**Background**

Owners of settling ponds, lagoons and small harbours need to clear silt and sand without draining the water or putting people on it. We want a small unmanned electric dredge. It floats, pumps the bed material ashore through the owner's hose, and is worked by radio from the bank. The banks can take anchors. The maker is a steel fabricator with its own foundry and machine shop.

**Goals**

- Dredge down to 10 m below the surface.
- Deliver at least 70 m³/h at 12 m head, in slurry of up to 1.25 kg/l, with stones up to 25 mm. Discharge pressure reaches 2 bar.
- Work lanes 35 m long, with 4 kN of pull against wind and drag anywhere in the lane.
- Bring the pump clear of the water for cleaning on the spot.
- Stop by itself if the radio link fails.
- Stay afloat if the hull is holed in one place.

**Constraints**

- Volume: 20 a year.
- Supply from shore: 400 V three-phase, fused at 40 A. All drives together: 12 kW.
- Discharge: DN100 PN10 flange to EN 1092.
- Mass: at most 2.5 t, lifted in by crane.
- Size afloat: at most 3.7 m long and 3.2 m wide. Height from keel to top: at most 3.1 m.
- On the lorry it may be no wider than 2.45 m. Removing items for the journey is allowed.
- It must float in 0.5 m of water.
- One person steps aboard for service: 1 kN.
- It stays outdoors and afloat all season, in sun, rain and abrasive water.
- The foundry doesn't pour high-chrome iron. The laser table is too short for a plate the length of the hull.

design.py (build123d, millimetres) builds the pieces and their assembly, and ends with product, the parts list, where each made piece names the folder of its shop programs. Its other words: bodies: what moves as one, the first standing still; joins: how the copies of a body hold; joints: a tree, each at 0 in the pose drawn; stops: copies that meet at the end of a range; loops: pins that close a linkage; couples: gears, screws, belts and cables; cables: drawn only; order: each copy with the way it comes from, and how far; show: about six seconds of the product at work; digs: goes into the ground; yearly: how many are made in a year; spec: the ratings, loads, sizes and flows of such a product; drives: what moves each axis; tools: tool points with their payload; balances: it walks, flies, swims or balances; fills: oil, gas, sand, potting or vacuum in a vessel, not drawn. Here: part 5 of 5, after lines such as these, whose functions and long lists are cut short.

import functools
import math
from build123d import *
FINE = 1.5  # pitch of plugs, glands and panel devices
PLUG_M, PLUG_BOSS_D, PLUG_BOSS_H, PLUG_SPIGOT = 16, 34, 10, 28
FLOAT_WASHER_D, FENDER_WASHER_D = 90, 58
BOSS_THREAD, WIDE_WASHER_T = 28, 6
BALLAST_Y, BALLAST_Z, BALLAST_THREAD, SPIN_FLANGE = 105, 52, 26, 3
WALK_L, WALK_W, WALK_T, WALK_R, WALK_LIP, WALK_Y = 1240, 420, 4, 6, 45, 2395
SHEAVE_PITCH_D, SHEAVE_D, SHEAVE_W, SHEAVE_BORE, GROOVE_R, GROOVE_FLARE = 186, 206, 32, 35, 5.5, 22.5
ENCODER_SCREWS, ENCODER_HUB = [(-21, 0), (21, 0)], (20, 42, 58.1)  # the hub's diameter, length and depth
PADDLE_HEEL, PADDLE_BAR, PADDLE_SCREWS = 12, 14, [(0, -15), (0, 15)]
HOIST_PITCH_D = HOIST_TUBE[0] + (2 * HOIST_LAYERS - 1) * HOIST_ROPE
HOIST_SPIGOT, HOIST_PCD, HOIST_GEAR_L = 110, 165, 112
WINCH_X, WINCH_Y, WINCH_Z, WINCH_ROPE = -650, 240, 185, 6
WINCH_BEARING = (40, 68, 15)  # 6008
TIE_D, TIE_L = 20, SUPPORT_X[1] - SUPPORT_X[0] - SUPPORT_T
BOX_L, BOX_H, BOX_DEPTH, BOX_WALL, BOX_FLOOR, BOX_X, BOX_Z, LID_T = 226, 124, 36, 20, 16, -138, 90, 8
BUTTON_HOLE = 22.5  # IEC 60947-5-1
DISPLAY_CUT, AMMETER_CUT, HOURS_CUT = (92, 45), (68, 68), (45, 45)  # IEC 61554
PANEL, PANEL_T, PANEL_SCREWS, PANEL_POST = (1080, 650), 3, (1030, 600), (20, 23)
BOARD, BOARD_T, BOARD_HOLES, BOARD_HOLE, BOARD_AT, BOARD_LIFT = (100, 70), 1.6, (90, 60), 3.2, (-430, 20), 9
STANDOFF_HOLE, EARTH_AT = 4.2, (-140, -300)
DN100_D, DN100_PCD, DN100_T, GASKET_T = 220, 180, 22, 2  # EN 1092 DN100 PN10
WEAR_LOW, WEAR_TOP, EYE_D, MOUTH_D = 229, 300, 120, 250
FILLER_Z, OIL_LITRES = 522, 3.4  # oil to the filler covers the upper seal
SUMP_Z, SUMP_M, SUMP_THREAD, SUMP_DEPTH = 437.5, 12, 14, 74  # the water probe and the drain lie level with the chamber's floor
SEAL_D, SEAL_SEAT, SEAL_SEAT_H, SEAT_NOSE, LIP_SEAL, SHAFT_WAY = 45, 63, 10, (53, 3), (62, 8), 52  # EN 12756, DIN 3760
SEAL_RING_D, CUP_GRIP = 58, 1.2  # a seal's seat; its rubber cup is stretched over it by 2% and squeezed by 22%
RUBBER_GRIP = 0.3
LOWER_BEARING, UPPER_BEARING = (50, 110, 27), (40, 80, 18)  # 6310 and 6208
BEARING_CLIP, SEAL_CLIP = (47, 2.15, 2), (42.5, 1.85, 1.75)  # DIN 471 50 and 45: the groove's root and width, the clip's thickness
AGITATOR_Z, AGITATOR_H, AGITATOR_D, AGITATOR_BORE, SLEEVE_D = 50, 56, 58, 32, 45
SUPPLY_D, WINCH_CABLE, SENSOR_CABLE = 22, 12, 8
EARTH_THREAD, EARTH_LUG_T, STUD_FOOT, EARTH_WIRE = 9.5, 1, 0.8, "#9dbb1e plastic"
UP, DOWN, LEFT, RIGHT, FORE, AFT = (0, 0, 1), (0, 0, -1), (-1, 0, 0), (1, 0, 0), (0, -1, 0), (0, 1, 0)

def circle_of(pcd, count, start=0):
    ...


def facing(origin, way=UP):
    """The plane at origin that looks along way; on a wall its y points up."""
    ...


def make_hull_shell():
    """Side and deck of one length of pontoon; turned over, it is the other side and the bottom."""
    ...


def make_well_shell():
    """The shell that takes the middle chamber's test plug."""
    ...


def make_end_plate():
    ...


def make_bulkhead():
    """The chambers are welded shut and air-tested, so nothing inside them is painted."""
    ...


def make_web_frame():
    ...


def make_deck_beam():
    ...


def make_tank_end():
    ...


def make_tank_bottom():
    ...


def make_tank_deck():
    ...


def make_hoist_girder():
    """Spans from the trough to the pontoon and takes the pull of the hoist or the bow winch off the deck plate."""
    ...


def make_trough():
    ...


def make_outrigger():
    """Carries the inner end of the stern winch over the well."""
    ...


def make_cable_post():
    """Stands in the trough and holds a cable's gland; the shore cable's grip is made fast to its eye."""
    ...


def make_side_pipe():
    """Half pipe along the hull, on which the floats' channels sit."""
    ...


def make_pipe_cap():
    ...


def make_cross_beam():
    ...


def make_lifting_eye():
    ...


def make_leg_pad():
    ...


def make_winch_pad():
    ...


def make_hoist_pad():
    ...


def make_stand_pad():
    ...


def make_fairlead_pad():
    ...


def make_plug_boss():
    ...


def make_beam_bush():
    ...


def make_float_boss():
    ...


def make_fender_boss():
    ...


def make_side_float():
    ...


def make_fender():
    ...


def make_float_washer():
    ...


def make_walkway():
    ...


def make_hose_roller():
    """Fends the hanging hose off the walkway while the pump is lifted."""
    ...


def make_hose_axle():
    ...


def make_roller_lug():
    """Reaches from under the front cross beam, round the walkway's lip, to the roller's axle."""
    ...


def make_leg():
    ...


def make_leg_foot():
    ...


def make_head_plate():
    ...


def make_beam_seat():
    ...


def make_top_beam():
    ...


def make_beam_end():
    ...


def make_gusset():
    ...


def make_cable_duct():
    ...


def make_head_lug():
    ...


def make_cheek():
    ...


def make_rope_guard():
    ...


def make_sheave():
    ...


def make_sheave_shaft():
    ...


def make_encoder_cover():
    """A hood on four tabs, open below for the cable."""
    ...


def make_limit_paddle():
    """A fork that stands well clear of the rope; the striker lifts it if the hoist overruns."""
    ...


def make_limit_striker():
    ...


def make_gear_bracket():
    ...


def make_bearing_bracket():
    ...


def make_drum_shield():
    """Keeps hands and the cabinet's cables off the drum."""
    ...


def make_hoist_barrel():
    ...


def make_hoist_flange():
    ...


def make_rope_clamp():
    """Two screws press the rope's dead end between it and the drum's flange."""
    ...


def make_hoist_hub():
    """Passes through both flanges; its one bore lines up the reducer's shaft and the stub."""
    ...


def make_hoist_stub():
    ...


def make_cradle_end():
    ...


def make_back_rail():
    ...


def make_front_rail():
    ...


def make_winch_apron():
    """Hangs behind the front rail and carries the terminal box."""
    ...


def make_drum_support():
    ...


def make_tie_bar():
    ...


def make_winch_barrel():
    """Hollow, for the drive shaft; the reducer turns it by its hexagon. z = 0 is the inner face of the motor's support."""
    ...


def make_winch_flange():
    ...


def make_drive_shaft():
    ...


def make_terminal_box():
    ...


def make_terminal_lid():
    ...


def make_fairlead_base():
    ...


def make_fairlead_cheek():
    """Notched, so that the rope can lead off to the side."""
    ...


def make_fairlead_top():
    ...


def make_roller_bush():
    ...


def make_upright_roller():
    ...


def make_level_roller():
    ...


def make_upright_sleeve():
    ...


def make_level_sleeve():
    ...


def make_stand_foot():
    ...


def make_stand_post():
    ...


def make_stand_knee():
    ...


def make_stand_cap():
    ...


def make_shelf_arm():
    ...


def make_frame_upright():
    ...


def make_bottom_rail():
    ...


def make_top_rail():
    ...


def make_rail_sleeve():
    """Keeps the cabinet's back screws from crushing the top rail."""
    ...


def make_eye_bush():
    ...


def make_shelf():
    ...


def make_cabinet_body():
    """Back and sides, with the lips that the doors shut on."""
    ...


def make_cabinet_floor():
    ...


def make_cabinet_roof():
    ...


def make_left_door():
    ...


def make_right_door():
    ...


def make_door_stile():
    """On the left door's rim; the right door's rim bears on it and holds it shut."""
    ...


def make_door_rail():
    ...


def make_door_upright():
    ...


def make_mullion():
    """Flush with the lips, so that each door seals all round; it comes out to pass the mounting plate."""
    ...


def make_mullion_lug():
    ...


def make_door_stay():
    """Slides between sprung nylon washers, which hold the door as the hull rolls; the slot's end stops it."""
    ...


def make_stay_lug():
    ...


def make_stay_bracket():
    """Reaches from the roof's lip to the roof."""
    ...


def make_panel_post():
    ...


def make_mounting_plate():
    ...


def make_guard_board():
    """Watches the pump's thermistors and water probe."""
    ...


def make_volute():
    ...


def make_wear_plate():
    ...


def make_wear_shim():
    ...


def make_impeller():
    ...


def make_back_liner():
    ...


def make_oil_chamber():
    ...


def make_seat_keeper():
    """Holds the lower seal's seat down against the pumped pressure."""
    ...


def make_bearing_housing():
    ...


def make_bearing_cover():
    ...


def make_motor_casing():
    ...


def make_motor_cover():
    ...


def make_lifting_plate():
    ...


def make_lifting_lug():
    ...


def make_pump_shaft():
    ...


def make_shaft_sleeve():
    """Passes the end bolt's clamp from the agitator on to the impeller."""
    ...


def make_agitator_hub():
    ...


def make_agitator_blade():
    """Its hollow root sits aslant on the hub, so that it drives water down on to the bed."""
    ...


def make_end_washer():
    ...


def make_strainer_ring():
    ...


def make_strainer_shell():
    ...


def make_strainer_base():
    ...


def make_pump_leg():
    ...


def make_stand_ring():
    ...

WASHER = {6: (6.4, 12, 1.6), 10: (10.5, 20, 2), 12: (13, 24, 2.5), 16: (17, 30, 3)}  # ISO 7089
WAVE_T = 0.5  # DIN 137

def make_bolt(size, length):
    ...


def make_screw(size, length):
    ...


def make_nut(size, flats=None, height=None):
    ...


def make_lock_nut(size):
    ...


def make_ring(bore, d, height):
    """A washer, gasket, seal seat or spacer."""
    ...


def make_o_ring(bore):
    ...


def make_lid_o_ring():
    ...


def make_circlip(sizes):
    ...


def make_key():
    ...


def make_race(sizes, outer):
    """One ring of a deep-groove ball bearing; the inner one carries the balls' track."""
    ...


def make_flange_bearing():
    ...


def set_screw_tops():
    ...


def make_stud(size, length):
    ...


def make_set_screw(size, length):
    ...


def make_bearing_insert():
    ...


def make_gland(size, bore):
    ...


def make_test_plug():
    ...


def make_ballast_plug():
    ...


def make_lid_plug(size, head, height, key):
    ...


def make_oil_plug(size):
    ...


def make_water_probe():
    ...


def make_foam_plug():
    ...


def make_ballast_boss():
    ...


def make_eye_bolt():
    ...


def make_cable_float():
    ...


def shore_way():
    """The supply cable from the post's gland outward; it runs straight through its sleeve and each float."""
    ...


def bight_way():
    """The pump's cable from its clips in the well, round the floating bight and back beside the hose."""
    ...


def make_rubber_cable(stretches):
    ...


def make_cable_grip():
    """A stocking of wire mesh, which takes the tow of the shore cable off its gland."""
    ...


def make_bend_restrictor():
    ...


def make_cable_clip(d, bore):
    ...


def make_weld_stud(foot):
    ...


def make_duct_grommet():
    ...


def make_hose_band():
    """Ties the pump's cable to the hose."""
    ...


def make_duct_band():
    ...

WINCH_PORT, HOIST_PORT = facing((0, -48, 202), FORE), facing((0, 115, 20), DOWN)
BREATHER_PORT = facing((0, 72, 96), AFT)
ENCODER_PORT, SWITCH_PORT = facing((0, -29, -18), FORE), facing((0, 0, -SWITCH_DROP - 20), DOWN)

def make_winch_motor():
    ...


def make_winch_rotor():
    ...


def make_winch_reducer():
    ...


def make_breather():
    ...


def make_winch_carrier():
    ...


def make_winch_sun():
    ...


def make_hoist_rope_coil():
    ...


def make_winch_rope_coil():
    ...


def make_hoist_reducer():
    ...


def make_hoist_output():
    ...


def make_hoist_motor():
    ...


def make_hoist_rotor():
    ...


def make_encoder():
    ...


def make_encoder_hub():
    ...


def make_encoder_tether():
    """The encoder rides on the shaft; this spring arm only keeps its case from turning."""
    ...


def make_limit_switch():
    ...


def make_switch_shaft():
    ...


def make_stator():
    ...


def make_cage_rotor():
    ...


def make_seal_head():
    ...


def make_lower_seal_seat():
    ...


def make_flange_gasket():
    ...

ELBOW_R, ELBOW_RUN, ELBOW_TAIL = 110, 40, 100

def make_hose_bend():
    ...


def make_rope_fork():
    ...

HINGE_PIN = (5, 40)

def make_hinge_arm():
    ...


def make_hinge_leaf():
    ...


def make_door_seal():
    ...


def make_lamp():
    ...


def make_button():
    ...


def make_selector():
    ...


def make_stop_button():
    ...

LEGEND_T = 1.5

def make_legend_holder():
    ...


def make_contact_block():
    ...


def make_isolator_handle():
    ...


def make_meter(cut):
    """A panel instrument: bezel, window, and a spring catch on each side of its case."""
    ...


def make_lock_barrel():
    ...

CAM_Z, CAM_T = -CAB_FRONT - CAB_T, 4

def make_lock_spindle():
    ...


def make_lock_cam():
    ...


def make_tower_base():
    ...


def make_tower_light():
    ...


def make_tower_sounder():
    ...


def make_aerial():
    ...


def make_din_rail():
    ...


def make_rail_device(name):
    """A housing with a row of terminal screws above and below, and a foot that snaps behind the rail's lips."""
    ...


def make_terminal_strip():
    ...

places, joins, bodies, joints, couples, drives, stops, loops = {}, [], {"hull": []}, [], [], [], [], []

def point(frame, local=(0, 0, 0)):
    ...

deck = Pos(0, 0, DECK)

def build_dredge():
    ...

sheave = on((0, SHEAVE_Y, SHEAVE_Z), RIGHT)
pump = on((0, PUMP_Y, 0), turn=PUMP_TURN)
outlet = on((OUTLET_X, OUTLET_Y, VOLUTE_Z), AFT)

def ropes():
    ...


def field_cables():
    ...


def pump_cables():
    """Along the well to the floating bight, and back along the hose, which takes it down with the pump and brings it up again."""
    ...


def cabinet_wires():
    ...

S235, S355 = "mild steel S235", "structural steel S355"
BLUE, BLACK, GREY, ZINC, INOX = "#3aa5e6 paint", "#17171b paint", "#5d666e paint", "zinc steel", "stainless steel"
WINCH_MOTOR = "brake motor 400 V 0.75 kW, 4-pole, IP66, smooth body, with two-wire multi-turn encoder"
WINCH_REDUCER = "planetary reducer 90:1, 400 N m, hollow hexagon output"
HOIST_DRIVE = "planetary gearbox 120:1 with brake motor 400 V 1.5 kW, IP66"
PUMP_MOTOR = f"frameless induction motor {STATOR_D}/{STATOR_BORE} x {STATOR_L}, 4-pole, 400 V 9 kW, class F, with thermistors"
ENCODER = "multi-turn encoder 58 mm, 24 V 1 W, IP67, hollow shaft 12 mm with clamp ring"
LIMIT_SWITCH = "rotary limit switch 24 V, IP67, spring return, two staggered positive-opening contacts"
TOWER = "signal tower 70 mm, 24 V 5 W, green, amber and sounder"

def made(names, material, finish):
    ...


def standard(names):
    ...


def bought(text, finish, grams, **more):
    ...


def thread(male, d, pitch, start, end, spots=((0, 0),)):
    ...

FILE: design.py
def ports(d, pitch, start, end, faces):
    return [{"male": False, "d": d, "pitch": pitch, "from": point(face.location, (0, 0, start)), "to": point(face.location, (0, 0, end))} for face in faces]


NECK = thread(True, 22, FINE, 0, -14)
pieces = {
    **made(["Hull shell", "Well shell", "End plate", "Tank end", "Tank bottom", "Tank deck", "Trough",
            "Outrigger", "Cable post", "Cross beam", "Roller lug", "Beam bush", "Leg pad", "Winch pad", "Hoist pad", "Stand pad",
            "Fairlead pad", "Plug boss", "Float boss", "Fender boss"], S235, BLUE),
    **made(["Lifting eye"], S355, BLUE),
    **made(["Bulkhead", "Web frame", "Deck beam", "Hoist girder"], S235, "steel"),
    **made(["Side pipe", "Pipe cap"], S235, "#45464c paint"),
    **made(["Side float", "Fender"], "HDPE", "#2e2e34 plastic"),
    **made(["Hose roller", "Roller bush", "Limit striker"], "acetal (POM)", "black plastic"),
    **made(["Upright roller", "Level roller"], "steel C45", "blackened steel"),
    **made(["Walkway"], "aluminium 5052-H32", "aluminium"),
    **made(["Leg", "Leg foot", "Head plate", "Beam seat", "Beam end", "Gusset", "Head lug", "Gear bracket", "Bearing bracket",
            "Hoist barrel", "Hoist flange", "Drum shield", "Winch apron", "Tie bar"], S235, BLACK),
    **made(["Top beam", "Hoist hub", "Hoist stub", "Winch barrel", "Winch flange", "Back rail", "Front rail"], S355, BLACK),
    **made(["Cable duct", "Cheek", "Fairlead base", "Fairlead cheek", "Fairlead top", "Stand foot", "Stand post", "Stand knee", "Stand cap", "Shelf arm",
            "Frame upright", "Bottom rail", "Top rail", "Eye bush", "Rail sleeve", "Shelf"], S235, ZINC),
    **made(["Cradle end"], S355, ZINC),
    **made(["Sheave", "Sheave shaft", "Drive shaft"], "steel C45", ZINC),
    **made(["Drum support"], "aluminium 6061-T6", "aluminium"),
    **made(["Terminal box", "Terminal lid"], "aluminium 6061-T6", BLACK),
    **made(["Hose axle", "Upright sleeve", "Level sleeve", "Rope guard", "Encoder cover", "Limit paddle", "Cabinet body", "Cabinet floor",
            "Cabinet roof", "Left door", "Right door", "Door stile", "Door rail", "Door upright", "Mullion", "Mullion lug", "Door stay", "Stay lug",
            "Stay bracket", "Panel post", "Float washer", "Shaft sleeve", "End washer", "Wear shim", "Seat keeper"], "stainless steel 304", INOX),
    **made(["Mounting plate"], "galvanised steel DX51D", ZINC),
    **made(["Guard board"], "FR4", "green plastic"),
    **made(["Oil chamber", "Bearing housing", "Motor casing", "Motor cover"], "cast iron", GREY),
    **made(["Volute"], "ductile iron", GREY),
    **made(["Wear plate", "Impeller", "Back liner"], "alloy steel 42CrMo4", GREY),
    **made(["Lifting plate", "Lifting lug", "Strainer ring", "Strainer shell", "Strainer base", "Pump leg", "Stand ring"], S235, GREY),
    **made(["Agitator hub"], S355, GREY),
    **made(["Agitator blade"], "wear steel 450 HB", GREY),
    **made(["Bearing cover", "Rope clamp"], S235, ZINC),
    **made(["Pump shaft"], "stainless steel 420", INOX),
    **standard(["Bolt M6x16", "Bolt M6x20", "Bolt M8x12", "Bolt M8x20", "Bolt M8x25", "Bolt M10x25", "Bolt M10x30", "Bolt M12x20", "Bolt M12x25",
                "Bolt M12x30", "Bolt M12x35", "Bolt M16x30", "Bolt M16x45", "Bolt M16x60", "Nut M5", "Nut M6", "Nut M12", "Screw M3x6", "Screw M4x8",
                "Screw M4x20", "Screw M5x12", "Screw M5x16", "Screw M6x10", "Screw M6x12", "Screw M6x16", "Screw M8x12", "Screw M8x16", "Screw M8x30",
                "Screw M8x55", "Screw M10x25", "Screw M10x40", "Screw M10x55", "Screw M12x45", "Screw M12x60"]),
    "Lock nut M6": {"bought": "ISO7040 M6", "finish": INOX},
    "Lock nut M10": {"bought": "ISO7040 M10", "finish": INOX},
    "Lock nut M16": {"bought": "ISO7040 M16", "finish": INOX},
    "Washer M6": {"bought": "ISO7089 M6", "finish": INOX},
    "Washer M10": {"bought": "ISO7089 M10", "finish": INOX},
    "Washer M12": {"bought": "ISO7089 M12", "finish": INOX},
    "Washer M16": {"bought": "ISO7089 M16", "finish": INOX},
    "Nylon washer": {"bought": "NYLON M6"},
    "Wave washer": {"bought": "DIN137 M6", "finish": INOX},
    "Rail stud": {"bought": "STUD M5x10"},
    "Earth stud": {"bought": "STUD M6x16"},
    "Set screw M8x8": {"bought": "ISO4026 M8x8", "finish": INOX},
    "Volute O-ring": {"bought": "ORING 285x3"},
    "Set screw M6x8": {"bought": "ISO4026 M6x8", "finish": INOX},
    "Chamber O-ring": {"bought": "ORING 235x3"},
    "Casing O-ring": {"bought": "ORING 237x3"},
    "Cover O-ring": {"bought": "ORING 219x3"},
    "Liner O-ring": {"bought": "ORING 245x3"},
    "Standoff": {"bought": "STANDOFF M3x12"},
    "Axle bolt M16x210": bought("hexagon bolt with shank, DIN 931 M16x210 A2", INOX, 350, threads=thread(True, 16, 2, -153, -210)),
    "Axle bolt M16x300": bought("hexagon bolt with shank, DIN 931 M16x300 A2", INOX, 490, threads=thread(True, 16, 2, -243, -300)),
    "Wide washer M12": bought("wide washer DIN 1052 M12 A2", INOX, 118),
    "Test plug": bought("sealing screw plug DIN 910 M16x1.5 A4 with captive sealing ring", BLUE, 70, threads=thread(True, PLUG_M, FINE, 0, -12)),
    "Ballast boss": bought("spin-weld boss M16x1.5", "#2e2e34 plastic", 10, material="HDPE", threads=thread(False, PLUG_M, FINE, SPIN_FLANGE, SPIN_FLANGE - BALLAST_THREAD)),
    "Ballast plug": bought("sealing screw plug M16x1.5 A4 with raised hexagon and captive sealing ring", INOX, 360, threads=thread(True, PLUG_M, FINE, 0, -BALLAST_THREAD)),
    "Foam plug": bought("spin-weld plug 25 mm", "#e8e8e4 plastic", 9, material="HDPE"),
    "Oil plug": bought("taper plug DIN 906 M16x1.5 A4", INOX, 14, threads=thread(True, PLUG_M, FINE, 0, -11)),
    "Drain plug": bought("taper plug DIN 906 M12x1.5 A4", INOX, 8, threads=thread(True, SUMP_M, FINE, 0, -11)),
    "Water probe": bought("water-in-oil electrode, taper thread M12x1.5, 24 V, IP68", INOX, 60, threads=thread(True, SUMP_M, FINE, 0, -11)),
    "Blanking plug": bought("blanking plug M20x1.5 IP68 with captive seal", "black plastic", 5, material="PA6", threads=thread(True, 20, FINE, 0, -LID_T)),
    "Vent plug": bought("pressure-equalising plug M12x1.5 IP68 with captive seal", "nickel", 12, threads=thread(True, 12, FINE, 0, -LID_T)),
    "Breather": bought("gearbox breather M10x1", "#8c1c18 plastic", 8, material="PA6", threads=thread(True, 10, 1, 0, -8)),
    "Gland M16": bought("cable gland M16x1.5 IP68", "nickel", 26, threads=thread(True, 16, FINE, 0, -14)),
    "Gland nut M16": bought("gland lock nut M16x1.5", "nickel", 5, threads=thread(False, 16, FINE, 0, 5)),
    "Weld stud": bought("weld stud ISO 13918 PT M6x14 A2", INOX, 3, material="stainless steel 304", threads=thread(True, 6, 1, STUD_FOOT, 14)),
    "Collar stud": bought("weld stud with wide collar, M6x14 A2", INOX, 4, material="stainless steel 304", threads=thread(True, 6, 1, STUD_FOOT, 14)),
    "Cable clip": bought("lined P-clip DIN 3016, 12 mm", INOX, 9),
    "Wide cable clip": bought("lined P-clip DIN 3016, 22 mm", INOX, 15),
    "Hose band": bought("coated stainless steel cable tie 12 mm", BLACK, 30, flexible=True),
    "Cable grip": bought("coated stainless mesh cable grip with lanyard, for 19-25 mm cable", BLACK, 90, flexible=True),
    "Bend restrictor": bought("bend restrictor for 22 mm cable", "black rubber", 55, material="rubber EPDM"),
    "Duct grommet": bought("open grommet for tube 40 x 40 x 2", "black rubber", 14, material="rubber EPDM"),
    "Lid O-ring": bought("O-ring 156 x 3", "black rubber", 4, material="rubber NBR"),
    "Gland M20": bought("cable gland M20x1.5 IP68", "nickel", 40, threads=thread(True, 20, FINE, 0, -14)),
    "Gland M32": bought("cable gland M32x1.5 IP68 with strain relief", "nickel", 110, threads=thread(True, 32, FINE, 0, -14)),
    "Gland nut M20": bought("gland lock nut M20x1.5", "nickel", 8, threads=thread(False, 20, FINE, 0, 5)),
    "Gland nut M32": bought("gland lock nut M32x1.5", "nickel", 14, threads=thread(False, 32, FINE, 0, 5)),
    "Panel nut": bought("panel nut M22x1.5", "nickel", 10, threads=thread(False, 22, FINE, 0, 5)),
    "Eye bolt": bought("lifting eye bolt DIN 580 M12", ZINC, 160, threads=thread(True, 12, 1.75, 0, -20.5)),
    "Toothed washer": bought("toothed lock washer DIN 6798 M6", ZINC, 0.4),
    "Key": bought("parallel key DIN 6885 A 10x8x36", "steel", 21),
    "Circlip": bought("circlip DIN 471 50x2", "blackened steel", 10, material="spring steel"),
    "Seal circlip": bought("circlip DIN 471 45x1.75", "blackened steel", 8, material="spring steel"),
    "Duct band": bought("coated stainless steel cable tie 20 mm", BLACK, 55, flexible=True),
    "Floating cable": bought("rubber cable H07RN8-F 4G10, 400 V 40 A", "black rubber", 6500),
    "Pump cable": bought("submersible rubber pump cable 4G6 + 4 x 1.5, 400 V 32 A", "black rubber", 3800),
    "Yellow cable float": bought("cable float 100 x 145, EVA foam", "#f2d916 plastic", 140, material="foam"),
    "Pink cable float": bought("cable float 100 x 145, EVA foam, red", "#d9897c plastic", 140, material="foam"),
    "Flange bearing": bought("flange bearing UCF206", ZINC, 850),
    "Bearing insert": bought("flange bearing UCF206", "steel", 250, threads=ports(6, 1, -1, -8, set_screw_tops())),
    "Drum bearing inner": bought("ball bearing 6008-2RS", "steel", 80),
    "Drum bearing outer": bought("ball bearing 6008-2RS", "steel", 115),
    "Lower bearing inner": bought("ball bearing 6310-2Z", "steel", 430),
    "Lower bearing outer": bought("ball bearing 6310-2Z", "steel", 650),
    "Upper bearing inner": bought("ball bearing 6208-2Z", "steel", 150),
    "Upper bearing outer": bought("ball bearing 6208-2Z", "steel", 220),
    "Winch motor": bought(WINCH_MOTOR, "#2b2a2e paint", 9500, threads=ports(20, FINE, 0, -15, [WINCH_PORT])),
    "Winch rotor": bought(WINCH_MOTOR, "steel", 3500),
    "Winch reducer": bought(WINCH_REDUCER, "#2b2a2e paint", 6000, threads=ports(10, 1, 0, -12, [BREATHER_PORT])),
    "Winch carrier": bought(WINCH_REDUCER, "steel", 1700),
    "Winch sun": bought(WINCH_REDUCER, "steel", 200),
    "Winch rope coil": bought("wire rope 6 mm 7x19, 23 kN, 60 m", "#d8d8d4 paint", 8200),
    "Hoist rope coil": bought("wire rope 10 mm 19x7, 63 kN, 16 m", "blackened steel", 6100),
    "Hoist reducer": bought(HOIST_DRIVE, BLACK, 12000, threads=thread(False, 10, 1.5, 0, 18, circle_of(HOIST_PCD, 6))),
    "Hoist output": bought(HOIST_DRIVE, "steel", 5000),
    "Hoist motor": bought(HOIST_DRIVE, "#1d3f8c paint", 15000, threads=ports(20, FINE, 0, -15, [HOIST_PORT])),
    "Hoist rotor": bought(HOIST_DRIVE, "steel", 5000),
    "Encoder": bought(ENCODER, "aluminium", 260, threads=thread(False, 4, 0.7, 0, -10, ENCODER_SCREWS) + ports(16, FINE, 0, -16, [ENCODER_PORT])),
    "Encoder hub": bought(ENCODER, INOX, 60),
    "Encoder tether": bought("spring tether for a 58 mm hollow-shaft encoder", INOX, 7, material="stainless spring steel 301", flexible=True),
    "Limit switch": bought(LIMIT_SWITCH, "#c9cbd0 paint", 380, threads=ports(16, FINE, 0, -14.5, [SWITCH_PORT])),
    "Switch shaft": bought(LIMIT_SWITCH, INOX, 120, threads=ports(5, 0.8, 7, -7, [facing((0, 0, z), AFT) for _, z in PADDLE_SCREWS])),
    "Stator": bought(PUMP_MOTOR, "copper", 34000),
    "Cage rotor": bought(PUMP_MOTOR, "steel", 16000),
    "Upper seal seat": bought("mechanical seal seat 45 mm, ceramic", "white plastic", 50),
    "Lower seal seat": bought("stepped mechanical seal seat 45 mm, silicon carbide", "dark grey plastic", 50),
    "Seat cup": bought("rubber cup for a mechanical seal seat 45 mm", "black rubber", 6, material="rubber NBR"),
    "Upper seal head": bought("mechanical seal head 45 mm, carbon, with spring and bellows", INOX, 140),
    "Lower seal head": bought("mechanical seal head 45 mm, silicon carbide, with spring and bellows, balanced for 5 bar either way", INOX, 140),
    "Lip seal": bought("pressure shaft seal 45x62x8, 5 bar", "black rubber", 22, material="rubber NBR"),
    "Flange gasket": bought("full-face flange gasket DN100 PN10, aramid fibre", "green plastic", 90),
    "Hose bend": bought("flanged 90 degree hose bend DN100 PN10 with ferrule", ZINC, 9500),
    "Rope fork": bought("swaged fork terminal for 10 mm wire rope", INOX, 620),
    "Hinge arm": bought("body half of a concealed weld-on cabinet hinge", INOX, 22, material="stainless steel 304"),
    "Hinge leaf": bought("door half of a concealed weld-on cabinet hinge", INOX, 16, material="stainless steel 304"),
    "Hinge pin": bought("centre-grooved pin ISO 8742 5x40 A2", INOX, 6, material="stainless steel 304"),
    "Door seal": bought("foamed-in-place polyurethane gasket 9 x 6", "black rubber", 35, material="foam"),
    "Lock barrel": bought("quarter-turn lock with detent", "chrome", 40, threads=thread(True, 22, FINE, 0, -17)),
    "Lock spindle": bought("quarter-turn lock with detent", "chrome", 25, threads=thread(False, 6, 1, CAM_Z - CAM_T + 0.3, CAM_Z - CAM_T + 14)),
    "Lock cam": bought("quarter-turn cam 34 mm", ZINC, 22),
    "White lamp": bought("pilot lamp head 22 mm, white", "white plastic", 18, threads=NECK),
    "Amber lamp": bought("pilot lamp head 22 mm, amber", "#b39a3c plastic", 18, threads=NECK),
    "Red lamp": bought("pilot lamp head 22 mm, red", "#8c1c18 plastic", 18, threads=NECK),
    "Selector": bought("selector head 22 mm, three positions", "black plastic", 25, threads=NECK),
    "Push button": bought("push button head 22 mm, black", "black plastic", 18, threads=NECK),
    "Reset button": bought("push button head 22 mm, white", "#d8d8c8 plastic", 18, threads=NECK),
    "Stop button": bought("emergency stop head 40 mm, turn to release", "#e8322a plastic", 45, threads=NECK),
    "Stop collar": bought("emergency stop collar", "#e08a1e plastic", 4),
    "Legend holder": bought("legend holder 30 x 47", "black plastic", 2),
    "Contact block": bought("contact and LED block 24 V with threaded collar", "dark grey plastic", 40, threads=thread(False, 22, FINE, 0, -16)),
    "Isolator handle": bought("door-coupling rotary handle", "black plastic", 110, threads=NECK),
    "Depth display": bought("panel display 96 x 48, 24 V 3 W", "#26262a plastic", 180),
    "Ammeter": bought("panel ammeter 72 x 72, 25/5 A", "#3a1a1a plastic", 200),
    "Hour meter": bought("hour meter 48 x 48, 24 V 1 W", "#26262a plastic", 60),
    "Tower base": bought(TOWER, "#33323a plastic", 120, threads=NECK),
    "Green light": bought(TOWER, "#0f7566 plastic", 80),
    "Amber light": bought(TOWER, "#f06a14 plastic", 80),
    "Tower sounder": bought(TOWER, "black plastic", 100),
    "Aerial": bought("whip aerial 433 MHz, M12 stud", "black plastic", 60, threads=thread(True, 12, 1.75, 0, -16)),
    "DIN rail": bought("mounting rail EN 60715 35 x 7.5", ZINC, 290),
    "Earth lug": bought("ring terminal M6 for the earth wire", "copper", 1),
    "Terminal strip": bought("terminal strip, 7 poles, 500 V 16 A", "white plastic", 35),
    "Pump breaker": bought("motor circuit breaker 400 V 16-20 A", "light grey plastic", 350),
    "Motor breaker": bought("motor circuit breaker 400 V 4-6.3 A", "light grey plastic", 280),
    "Isolator": bought("switch disconnector 400 V 63 A with door shaft", "dark grey plastic", 420),
    "Main breaker": bought("circuit breaker 400 V C40, 4 poles", "white plastic", 480),
    "Line contactor": bought("contactor 400 V 40 A, coil 24 V", "dark grey plastic", 950),
    "Phase monitor": bought("three-phase monitoring relay 400 V for phase order and loss", "light grey plastic", 130),
    "Control breaker": bought("circuit breaker 400 V C4, 3 poles", "white plastic", 360),
    "Soft starter": bought("soft starter 400 V 25 A", "dark grey plastic", 900),
    "Inverter": bought("vector inverter 400 V 4.1 A with torque limit, brake output, encoder input, chopper and safe torque off", "light grey plastic", 1300),
    "Braking resistor": bought("braking resistor 400 ohm 800 V in a finned housing, with thermal switch", "aluminium", 900),
    "PLC": bought("PLC 24 V 10 W, 24 inputs, 16 outputs, SSI input, field bus", "dark grey plastic", 520),
    "Safety relay": bought("safety relay 24 V 2 W, two channels", "yellow plastic", 300),
    "Power supply": bought("power supply 400 V to 24 V 5 A", "light grey plastic", 700),
    "Terminal row": bought("row of 14 terminal blocks 800 V 57 A", "grey plastic", 380),
    "Radio receiver": bought("radio control receiver 433 MHz 24 V 3 W with stop output", "orange plastic", 350),
    "Current transformer": bought("current transformer 25/5 A", "black plastic", 260),
    "Heater": bought("anti-condensation PTC heater 400 V 30 W with thermostat and thermal fuse", "dark grey plastic", 250),
}
order = build_dredge()


def copies(name, piece):
    return [place * piece for place in places[name]]


if __name__ == "__main__":
    assembly = Compound(children=[
        *copies("Hull shell", make_hull_shell()),  # Hull shell
        *copies("Well shell", make_well_shell()),  # Well shell
        *copies("End plate", make_end_plate()),  # End plate
        *copies("Bulkhead", make_bulkhead()),  # Bulkhead
        *copies("Web frame", make_web_frame()),  # Web frame
        *copies("Deck beam", make_deck_beam()),  # Deck beam
        *copies("Tank end", make_tank_end()),  # Tank end
        *copies("Tank bottom", make_tank_bottom()),  # Tank bottom
        *copies("Tank deck", make_tank_deck()),  # Tank deck
        *copies("Trough", make_trough()),  # Trough
        *copies("Outrigger", make_outrigger()),  # Outrigger
        *copies("Cable post", make_cable_post()),  # Cable post
        *copies("Cross beam", make_cross_beam()),  # Cross beam
        *copies("Roller lug", make_roller_lug()),  # Roller lug
        *copies("Hoist girder", make_hoist_girder()),  # Hoist girder
        *copies("Beam bush", make_beam_bush()),  # Beam bush
        *copies("Leg pad", make_leg_pad()),  # Leg pad
        *copies("Winch pad", make_winch_pad()),  # Winch pad
        *copies("Hoist pad", make_hoist_pad()),  # Hoist pad
        *copies("Stand pad", make_stand_pad()),  # Stand pad
        *copies("Fairlead pad", make_fairlead_pad()),  # Fairlead pad
        *copies("Plug boss", make_plug_boss()),  # Plug boss
        *copies("Float boss", make_float_boss()),  # Float boss
        *copies("Fender boss", make_fender_boss()),  # Fender boss
        *copies("Lifting eye", make_lifting_eye()),  # Lifting eye
        *copies("Side pipe", make_side_pipe()),  # Side pipe
        *copies("Pipe cap", make_pipe_cap()),  # Pipe cap
        *copies("Side float", make_side_float()),  # Side float
        *copies("Fender", make_fender()),  # Fender
        *copies("Hose roller", make_hose_roller()),  # Hose roller
        *copies("Upright roller", make_upright_roller()),  # Upright roller
        *copies("Level roller", make_level_roller()),  # Level roller
        *copies("Roller bush", make_roller_bush()),  # Roller bush
        *copies("Limit striker", make_limit_striker()),  # Limit striker
        *copies("Walkway", make_walkway()),  # Walkway
        *copies("Leg", make_leg()),  # Leg
        *copies("Leg foot", make_leg_foot()),  # Leg foot
        *copies("Head plate", make_head_plate()),  # Head plate
        *copies("Beam seat", make_beam_seat()),  # Beam seat
        *copies("Top beam", make_top_beam()),  # Top beam
        *copies("Beam end", make_beam_end()),  # Beam end
        *copies("Gusset", make_gusset()),  # Gusset
        *copies("Head lug", make_head_lug()),  # Head lug
        *copies("Gear bracket", make_gear_bracket()),  # Gear bracket
        *copies("Bearing bracket", make_bearing_bracket()),  # Bearing bracket
        *copies("Hoist barrel", make_hoist_barrel()),  # Hoist barrel
        *copies("Hoist flange", make_hoist_flange()),  # Hoist flange
        *copies("Drum shield", make_drum_shield()),  # Drum shield
        *copies("Winch flange", make_winch_flange()),  # Winch flange
        *copies("Winch apron", make_winch_apron()),  # Winch apron
        *copies("Tie bar", make_tie_bar()),  # Tie bar
        *copies("Hoist hub", make_hoist_hub()),  # Hoist hub
        *copies("Hoist stub", make_hoist_stub()),  # Hoist stub
        *copies("Winch barrel", make_winch_barrel()),  # Winch barrel
        *copies("Back rail", make_back_rail()),  # Back rail
        *copies("Front rail", make_front_rail()),  # Front rail
        *copies("Cable duct", make_cable_duct()),  # Cable duct
        *copies("Cheek", make_cheek()),  # Cheek
        *copies("Cradle end", make_cradle_end()),  # Cradle end
        *copies("Fairlead base", make_fairlead_base()),  # Fairlead base
        *copies("Fairlead cheek", make_fairlead_cheek()),  # Fairlead cheek
        *copies("Fairlead top", make_fairlead_top()),  # Fairlead top
        *copies("Stand foot", make_stand_foot()),  # Stand foot
        *copies("Stand post", make_stand_post()),  # Stand post
        *copies("Stand knee", make_stand_knee()),  # Stand knee
        *copies("Stand cap", make_stand_cap()),  # Stand cap
        *copies("Shelf arm", make_shelf_arm()),  # Shelf arm
        *copies("Frame upright", make_frame_upright()),  # Frame upright
        *copies("Bottom rail", make_bottom_rail()),  # Bottom rail
        *copies("Top rail", make_top_rail()),  # Top rail
        *copies("Eye bush", make_eye_bush()),  # Eye bush
        *copies("Rail sleeve", make_rail_sleeve()),  # Rail sleeve
        *copies("Shelf", make_shelf()),  # Shelf
        *copies("Sheave", make_sheave()),  # Sheave
        *copies("Sheave shaft", make_sheave_shaft()),  # Sheave shaft
        *copies("Drive shaft", make_drive_shaft()),  # Drive shaft
        *copies("Drum support", make_drum_support()),  # Drum support
        *copies("Terminal box", make_terminal_box()),  # Terminal box
        *copies("Terminal lid", make_terminal_lid()),  # Terminal lid
        *copies("Hose axle", make_hose_axle()),  # Hose axle
        *copies("Upright sleeve", make_upright_sleeve()),  # Upright sleeve
        *copies("Level sleeve", make_level_sleeve()),  # Level sleeve
        *copies("Rope guard", make_rope_guard()),  # Rope guard
        *copies("Encoder cover", make_encoder_cover()),  # Encoder cover
        *copies("Limit paddle", make_limit_paddle()),  # Limit paddle
        *copies("Cabinet body", make_cabinet_body()),  # Cabinet body
        *copies("Cabinet floor", make_cabinet_floor()),  # Cabinet floor
        *copies("Cabinet roof", make_cabinet_roof()),  # Cabinet roof
        *copies("Left door", make_left_door()),  # Left door
        *copies("Right door", make_right_door()),  # Right door
        *copies("Door stile", make_door_stile()),  # Door stile
        *copies("Door rail", make_door_rail()),  # Door rail
        *copies("Door upright", make_door_upright()),  # Door upright
        *copies("Mullion", make_mullion()),  # Mullion
        *copies("Mullion lug", make_mullion_lug()),  # Mullion lug
        *copies("Door stay", make_door_stay()),  # Door stay
        *copies("Stay lug", make_stay_lug()),  # Stay lug
        *copies("Stay bracket", make_stay_bracket()),  # Stay bracket
        *copies("Panel post", make_panel_post()),  # Panel post
        *copies("Float washer", make_float_washer()),  # Float washer
        *copies("Shaft sleeve", make_shaft_sleeve()),  # Shaft sleeve
        *copies("End washer", make_end_washer()),  # End washer
        *copies("Wear shim", make_wear_shim()),  # Wear shim
        *copies("Seat keeper", make_seat_keeper()),  # Seat keeper
        *copies("Mounting plate", make_mounting_plate()),  # Mounting plate
        *copies("Guard board", make_guard_board()),  # Guard board
        *copies("Volute", make_volute()),  # Volute
        *copies("Wear plate", make_wear_plate()),  # Wear plate
        *copies("Impeller", make_impeller()),  # Impeller
        *copies("Back liner", make_back_liner()),  # Back liner
        *copies("Oil chamber", make_oil_chamber()),  # Oil chamber
        *copies("Bearing housing", make_bearing_housing()),  # Bearing housing
        *copies("Motor casing", make_motor_casing()),  # Motor casing
        *copies("Motor cover", make_motor_cover()),  # Motor cover
        *copies("Lifting plate", make_lifting_plate()),  # Lifting plate
        *copies("Lifting lug", make_lifting_lug()),  # Lifting lug
        *copies("Strainer ring", make_strainer_ring()),  # Strainer ring
        *copies("Strainer shell", make_strainer_shell()),  # Strainer shell
        *copies("Strainer base", make_strainer_base()),  # Strainer base
        *copies("Pump leg", make_pump_leg()),  # Pump leg
        *copies("Stand ring", make_stand_ring()),  # Stand ring
        *copies("Agitator hub", make_agitator_hub()),  # Agitator hub
        *copies("Agitator blade", make_agitator_blade()),  # Agitator blade
        *copies("Bearing cover", make_bearing_cover()),  # Bearing cover
        *copies("Rope clamp", make_rope_clamp()),  # Rope clamp
        *copies("Pump shaft", make_pump_shaft()),  # Pump shaft
        *copies("Bolt M6x16", make_bolt(6, 16)),  # Bolt M6x16
        *copies("Bolt M6x20", make_bolt(6, 20)),  # Bolt M6x20
        *copies("Bolt M8x12", make_bolt(8, 12)),  # Bolt M8x12
        *copies("Bolt M8x20", make_bolt(8, 20)),  # Bolt M8x20
        *copies("Bolt M8x25", make_bolt(8, 25)),  # Bolt M8x25
        *copies("Bolt M10x25", make_bolt(10, 25)),  # Bolt M10x25
        *copies("Bolt M10x30", make_bolt(10, 30)),  # Bolt M10x30
        *copies("Bolt M12x20", make_bolt(12, 20)),  # Bolt M12x20
        *copies("Bolt M12x25", make_bolt(12, 25)),  # Bolt M12x25
        *copies("Bolt M12x30", make_bolt(12, 30)),  # Bolt M12x30
        *copies("Bolt M12x35", make_bolt(12, 35)),  # Bolt M12x35
        *copies("Bolt M16x30", make_bolt(16, 30)),  # Bolt M16x30
        *copies("Bolt M16x45", make_bolt(16, 45)),  # Bolt M16x45
        *copies("Bolt M16x60", make_bolt(16, 60)),  # Bolt M16x60
        *copies("Nut M5", make_nut(5)),  # Nut M5
        *copies("Nut M6", make_nut(6)),  # Nut M6
        *copies("Nut M12", make_nut(12)),  # Nut M12
        *copies("Screw M3x6", make_screw(3, 6)),  # Screw M3x6
        *copies("Screw M4x8", make_screw(4, 8)),  # Screw M4x8
        *copies("Screw M4x20", make_screw(4, 20)),  # Screw M4x20
        *copies("Screw M5x12", make_screw(5, 12)),  # Screw M5x12
        *copies("Screw M5x16", make_screw(5, 16)),  # Screw M5x16
        *copies("Screw M6x10", make_screw(6, 10)),  # Screw M6x10
        *copies("Screw M6x12", make_screw(6, 12)),  # Screw M6x12
        *copies("Screw M6x16", make_screw(6, 16)),  # Screw M6x16
        *copies("Screw M8x12", make_screw(8, 12)),  # Screw M8x12
        *copies("Screw M8x16", make_screw(8, 16)),  # Screw M8x16
        *copies("Screw M8x30", make_screw(8, 30)),  # Screw M8x30
        *copies("Screw M8x55", make_screw(8, 55)),  # Screw M8x55
        *copies("Screw M10x25", make_screw(10, 25)),  # Screw M10x25
        *copies("Screw M10x40", make_screw(10, 40)),  # Screw M10x40
        *copies("Screw M10x55", make_screw(10, 55)),  # Screw M10x55
        *copies("Screw M12x45", make_screw(12, 45)),  # Screw M12x45
        *copies("Screw M12x60", make_screw(12, 60)),  # Screw M12x60
        *copies("Lock nut M6", make_lock_nut(6)),  # Lock nut M6
        *copies("Lock nut M10", make_lock_nut(10)),  # Lock nut M10
        *copies("Lock nut M16", make_lock_nut(16)),  # Lock nut M16
        *copies("Washer M6", make_ring(*WASHER[6])),  # Washer M6
        *copies("Washer M10", make_ring(*WASHER[10])),  # Washer M10
        *copies("Washer M12", make_ring(*WASHER[12])),  # Washer M12
        *copies("Washer M16", make_ring(*WASHER[16])),  # Washer M16
        *copies("Nylon washer", make_ring(*WASHER[6])),  # Nylon washer
        *copies("Wave washer", make_ring(*WASHER[6][:2], WAVE_T)),  # Wave washer
        *copies("Rail stud", make_stud(5, 10)),  # Rail stud
        *copies("Earth stud", make_stud(6, 16)),  # Earth stud
        *copies("Set screw M8x8", make_set_screw(8, 8)),  # Set screw M8x8
        *copies("Volute O-ring", make_o_ring(285)),  # Volute O-ring
        *copies("Set screw M6x8", make_set_screw(6, 8)),  # Set screw M6x8
        *copies("Chamber O-ring", make_o_ring(235)),  # Chamber O-ring
        *copies("Casing O-ring", make_o_ring(237)),  # Casing O-ring
        *copies("Cover O-ring", make_o_ring(219)),  # Cover O-ring
        *copies("Liner O-ring", make_o_ring(245)),  # Liner O-ring
        *copies("Standoff", make_ring(3, STANDOFF_HOLE, PANEL_T + BOARD_LIFT)),  # Standoff
        *copies("Axle bolt M16x210", make_bolt(16, 210)),  # Axle bolt M16x210
        *copies("Axle bolt M16x300", make_bolt(16, 300)),  # Axle bolt M16x300
        *copies("Wide washer M12", make_ring(14, FENDER_WASHER_D, WIDE_WASHER_T)),  # Wide washer M12
        *copies("Test plug", make_test_plug()),  # Test plug
        *copies("Ballast boss", make_ballast_boss()),  # Ballast boss
        *copies("Ballast plug", make_ballast_plug()),  # Ballast plug
        *copies("Foam plug", make_foam_plug()),  # Foam plug
        *copies("Oil plug", make_oil_plug(PLUG_M)),  # Oil plug

        *copies("Drain plug", make_oil_plug(SUMP_M)),  # Drain plug
        *copies("Water probe", make_water_probe()),  # Water probe
        *copies("Blanking plug", make_lid_plug(20, 30, 8, 8)),  # Blanking plug
        *copies("Vent plug", make_lid_plug(12, 19, 6, 8)),  # Vent plug
        *copies("Breather", make_breather()),  # Breather
        *copies("Gland M16", make_gland(16, SENSOR_CABLE + 0.5)),  # Gland M16
        *copies("Gland nut M16", make_nut(16, 19, 5)),  # Gland nut M16
        *copies("Weld stud", make_weld_stud(7.5)),  # Weld stud
        *copies("Collar stud", make_weld_stud(14)),  # Collar stud
        *copies("Cable clip", make_cable_clip(WINCH_CABLE, WINCH_CABLE)),  # Cable clip
        *copies("Wide cable clip", make_cable_clip(SUPPLY_D, SUPPLY_D - RUBBER_GRIP)),  # Wide cable clip
        *copies("Hose band", make_hose_band()),  # Hose band
        *copies("Cable grip", make_cable_grip()),  # Cable grip
        *copies("Bend restrictor", make_bend_restrictor()),  # Bend restrictor
        *copies("Duct grommet", make_duct_grommet()),  # Duct grommet
        *copies("Lid O-ring", make_lid_o_ring()),  # Lid O-ring
        *copies("Gland M20", make_gland(20, WINCH_CABLE + 0.5)),  # Gland M20
        *copies("Gland M32", make_gland(32, SUPPLY_D - RUBBER_GRIP)),  # Gland M32
        *copies("Gland nut M20", make_nut(20, 24, 5)),  # Gland nut M20
        *copies("Gland nut M32", make_nut(32, 36, 5)),  # Gland nut M32
        *copies("Panel nut", make_nut(22, 27, 5)),  # Panel nut
        *copies("Eye bolt", make_eye_bolt()),  # Eye bolt
        *copies("Toothed washer", make_ring(6.4, 11, EARTH_LUG_T)),  # Toothed washer
        *copies("Key", make_key()),  # Key
        *copies("Circlip", make_circlip(BEARING_CLIP)),  # Circlip
        *copies("Seal circlip", make_circlip(SEAL_CLIP)),  # Seal circlip
        *copies("Duct band", make_duct_band()),  # Duct band
        *copies("Floating cable", make_rubber_cable(shore_way())),  # Floating cable
        *copies("Pump cable", make_rubber_cable(bight_way())),  # Pump cable
        *copies("Yellow cable float", make_cable_float()),  # Yellow cable float
        *copies("Pink cable float", make_cable_float()),  # Pink cable float
        *copies("Flange bearing", make_flange_bearing()),  # Flange bearing
        *copies("Bearing insert", make_bearing_insert()),  # Bearing insert
        *copies("Drum bearing inner", make_race(WINCH_BEARING, False)),  # Drum bearing inner
        *copies("Drum bearing outer", make_race(WINCH_BEARING, True)),  # Drum bearing outer
        *copies("Lower bearing inner", make_race(LOWER_BEARING, False)),  # Lower bearing inner
        *copies("Lower bearing outer", make_race(LOWER_BEARING, True)),  # Lower bearing outer
        *copies("Upper bearing inner", make_race(UPPER_BEARING, False)),  # Upper bearing inner
        *copies("Upper bearing outer", make_race(UPPER_BEARING, True)),  # Upper bearing outer
        *copies("Winch motor", make_winch_motor()),  # Winch motor
        *copies("Winch rotor", make_winch_rotor()),  # Winch rotor
        *copies("Winch reducer", make_winch_reducer()),  # Winch reducer
        *copies("Winch carrier", make_winch_carrier()),  # Winch carrier
        *copies("Winch sun", make_winch_sun()),  # Winch sun
        *copies("Winch rope coil", make_winch_rope_coil()),  # Winch rope coil
        *copies("Hoist rope coil", make_hoist_rope_coil()),  # Hoist rope coil
        *copies("Hoist reducer", make_hoist_reducer()),  # Hoist reducer
        *copies("Hoist output", make_hoist_output()),  # Hoist output
        *copies("Hoist motor", make_hoist_motor()),  # Hoist motor
        *copies("Hoist rotor", make_hoist_rotor()),  # Hoist rotor
        *copies("Encoder", make_encoder()),  # Encoder
        *copies("Encoder hub", make_encoder_hub()),  # Encoder hub
        *copies("Encoder tether", make_encoder_tether()),  # Encoder tether
        *copies("Limit switch", make_limit_switch()),  # Limit switch
        *copies("Switch shaft", make_switch_shaft()),  # Switch shaft
        *copies("Stator", make_stator()),  # Stator
        *copies("Cage rotor", make_cage_rotor()),  # Cage rotor
        *copies("Upper seal seat", make_ring(SEAL_D + 2, SEAL_RING_D, SEAL_SEAT_H)),  # Upper seal seat
        *copies("Lower seal seat", make_lower_seal_seat()),  # Lower seal seat
        *copies("Seat cup", make_ring(SEAL_RING_D - CUP_GRIP, SEAL_SEAT + RUBBER_GRIP, SEAL_SEAT_H)),  # Seat cup
        *copies("Upper seal head", make_seal_head()),  # Upper seal head
        *copies("Lower seal head", make_seal_head()),  # Lower seal head
        *copies("Lip seal", make_ring(SEAL_D, LIP_SEAL[0] + RUBBER_GRIP, LIP_SEAL[1])),  # Lip seal
        *copies("Flange gasket", make_flange_gasket()),  # Flange gasket
        *copies("Hose bend", make_hose_bend()),  # Hose bend
        *copies("Rope fork", make_rope_fork()),  # Rope fork
        *copies("Hinge arm", make_hinge_arm()),  # Hinge arm
        *copies("Hinge leaf", make_hinge_leaf()),  # Hinge leaf
        *copies("Hinge pin", make_stud(*HINGE_PIN)),  # Hinge pin
        *copies("Door seal", make_door_seal()),  # Door seal
        *copies("Lock barrel", make_lock_barrel()),  # Lock barrel
        *copies("Lock spindle", make_lock_spindle()),  # Lock spindle
        *copies("Lock cam", make_lock_cam()),  # Lock cam
        *copies("White lamp", make_lamp()),  # White lamp
        *copies("Amber lamp", make_lamp()),  # Amber lamp
        *copies("Red lamp", make_lamp()),  # Red lamp
        *copies("Selector", make_selector()),  # Selector
        *copies("Push button", make_button()),  # Push button
        *copies("Reset button", make_button()),  # Reset button
        *copies("Stop button", make_stop_button()),  # Stop button
        *copies("Stop collar", make_ring(BUTTON_HOLE, 56, LEGEND_T)),  # Stop collar
        *copies("Legend holder", make_legend_holder()),  # Legend holder
        *copies("Contact block", make_contact_block()),  # Contact block
        *copies("Isolator handle", make_isolator_handle()),  # Isolator handle
        *copies("Depth display", make_meter(DISPLAY_CUT)),  # Depth display
        *copies("Ammeter", make_meter(AMMETER_CUT)),  # Ammeter
        *copies("Hour meter", make_meter(HOURS_CUT)),  # Hour meter
        *copies("Tower base", make_tower_base()),  # Tower base
        *copies("Green light", make_tower_light()),  # Green light
        *copies("Amber light", make_tower_light()),  # Amber light
        *copies("Tower sounder", make_tower_sounder()),  # Tower sounder
        *copies("Aerial", make_aerial()),  # Aerial
        *copies("DIN rail", make_din_rail()),  # DIN rail
        *copies("Earth lug", make_ring(6.4, 14, EARTH_LUG_T)),  # Earth lug
        *copies("Terminal strip", make_terminal_strip()),  # Terminal strip
        *copies("Pump breaker", make_rail_device("Pump breaker")),  # Pump breaker
        *copies("Motor breaker", make_rail_device("Motor breaker")),  # Motor breaker
        *copies("Isolator", make_rail_device("Isolator")),  # Isolator
        *copies("Main breaker", make_rail_device("Main breaker")),  # Main breaker
        *copies("Line contactor", make_rail_device("Line contactor")),  # Line contactor
        *copies("Phase monitor", make_rail_device("Phase monitor")),  # Phase monitor
        *copies("Control breaker", make_rail_device("Control breaker")),  # Control breaker
        *copies("Soft starter", make_rail_device("Soft starter")),  # Soft starter
        *copies("Inverter", make_rail_device("Inverter")),  # Inverter
        *copies("Braking resistor", make_rail_device("Braking resistor")),  # Braking resistor
        *copies("PLC", make_rail_device("PLC")),  # PLC
        *copies("Safety relay", make_rail_device("Safety relay")),  # Safety relay
        *copies("Power supply", make_rail_device("Power supply")),  # Power supply
        *copies("Terminal row", make_rail_device("Terminal row")),  # Terminal row
        *copies("Radio receiver", make_rail_device("Radio receiver")),  # Radio receiver
        *copies("Current transformer", make_rail_device("Current transformer")),  # Current transformer
        *copies("Heater", make_rail_device("Heater")),  # Heater
    ])

LIFT_TURN = 800  # degrees of the hoist drum that raise the pump to the deck; the rope takes the idle sheave along
SHEAVE_TURN = round(LIFT_TURN * HOIST_PITCH_D / SHEAVE_PITCH_D)
HAUL_TURN, PAY_TURN = -55 * 360, 70.2 * 360

product = {
    "name": "Remote-controlled electric mini dredge",
    "yearly": 20,
    "pieces": pieces,
    "bodies": bodies,
    "joins": joins,  # every screw in a tapped hole, and every plain nut but those of the earth studs, is set with threadlocker
    "joints": joints,
    "stops": stops,
    "loops": loops,
    "couples": couples,
    "drives": drives,
    "tools": [{"on": "Volute-1", "at": point(pump, (0, 0, AGITATOR_Z)), "payload_kg": 150}],  # 10 m of full hose and cable hang with the pump
    "balances": True,
    "digs": bodies["pump"] + bodies["pump shaft"],
    "fills": [{"in": "Oil chamber-1", "of": "mineral oil", "litres": OIL_LITRES}],
    # 400 V three-phase, 40 A: shore (fuses and earth-leakage breaker), floating cable 4G10, terminals, isolator, main breaker, line contactor, motor breakers.
    #   Pump 9 kW, 18 A: pump breaker, soft starter, current transformer, pump cable 4G6 with four cores for the thermistors and the water probe.
    #   Hoist 1.5 kW, 3.5 A, and its brake: breaker, inverter with brake output, screened hoist cable 7G1.5.
    #     The torque limit holds the rope to 10.7 kN, and lowering stops when the torque shows that the pump has landed.
    #   Each winch 0.75 kW, 2 A, its brake and encoder: breaker, inverter with brake output, hybrid cable 4G1.5 with two pairs, terminal box, motor lead.
    #     The PLC lowers the torque limit as the layers unwind, which holds the rope to 5.5 kN. One winch hauls at the set speed while the other pays out at a set tension;
    #     the encoders give the PLC each drum's turns, and so the layer, the place in the lane and both ends of the range.
    #   The inverters share their DC link and one braking resistor.
    #   Phase monitor (all three phases), heater 30 W and power supply: control breaker.
    # 24 V, 5 A: power supply to safety relay, PLC, radio receiver, guard board, contactor coil, door controls and signal tower.
    #   Sheave encoder and the upper limit switch's first contact: PLC, which also stops the hoist if the drum runs and the sheave doesn't.
    #   Thermistors and water probe: guard board, whose relay reports to the PLC.
    #   Stop button, the receiver's stop output and the limit switch's second contact: safety relay, which takes the inverters' torque off
    #     and drops the line contactor; all brakes then close by their springs. Holding the reset button lets the pump down off the limit.
    # Earth: the supply's earth core to the terminals; from there to studs on the mounting plate, cabinet, both doors and hull,
    #   and by each motor cable to the motor, the terminal boxes and the pump's cover.
    # Ropes, hose and floating cable go on to the shore; only their first metres are drawn
    "cables": ropes() + field_cables() + pump_cables() + cabinet_wires(),
    "order": order,
    "show": [{"move": {"hoist drum": -LIFT_TURN, "sheave": SHEAVE_TURN, "stern winch": HAUL_TURN, "bow winch": PAY_TURN}, "seconds": 2},
             {"move": {"hoist drum": 0, "sheave": 0, "pump shaft": 1440}, "seconds": 2},
             {"move": {"bow winch": 0, "stern winch": 0, "pump shaft": 2520}, "seconds": 1.25, "steady": True},
             {"move": {"bow winch": HAUL_TURN, "stern winch": PAY_TURN, "pump shaft": 3600}, "seconds": 1.25, "steady": True}],
    "spec": {"grams": 2000000,
             "volts": 400, "watts": 12000, "hot": {"Heater-1": 60},
             "loads": [{"on": "Sheave-1", "newtons": 21400, "way": DOWN, "at": point(deck * sheave)},  # both falls of the rope at the hoist's torque limit
                       {"on": "Winch barrel-1", "newtons": 10300, "way": AFT, "at": point(deck, (WINCH_X + TIE_L / 2, WINCH_Y, WINCH_Z))},  # 360 N m on the first layer, should the torque limit fail to drop
                       {"on": "Walkway-1", "newtons": 1000, "way": DOWN, "at": point(deck, (0, WALK_Y, WALK_T))}],
             "flows": [{"of": "water", "bar": 2, "bore": 25, "in": point(pump, (EYE_D / 2, 0, WEAR_LOW + 10)),
                        "out": point(pump * outlet, (0, ELBOW_R + ELBOW_TAIL - 10, GASKET_T + ELBOW_RUN + ELBOW_R))}]},
}
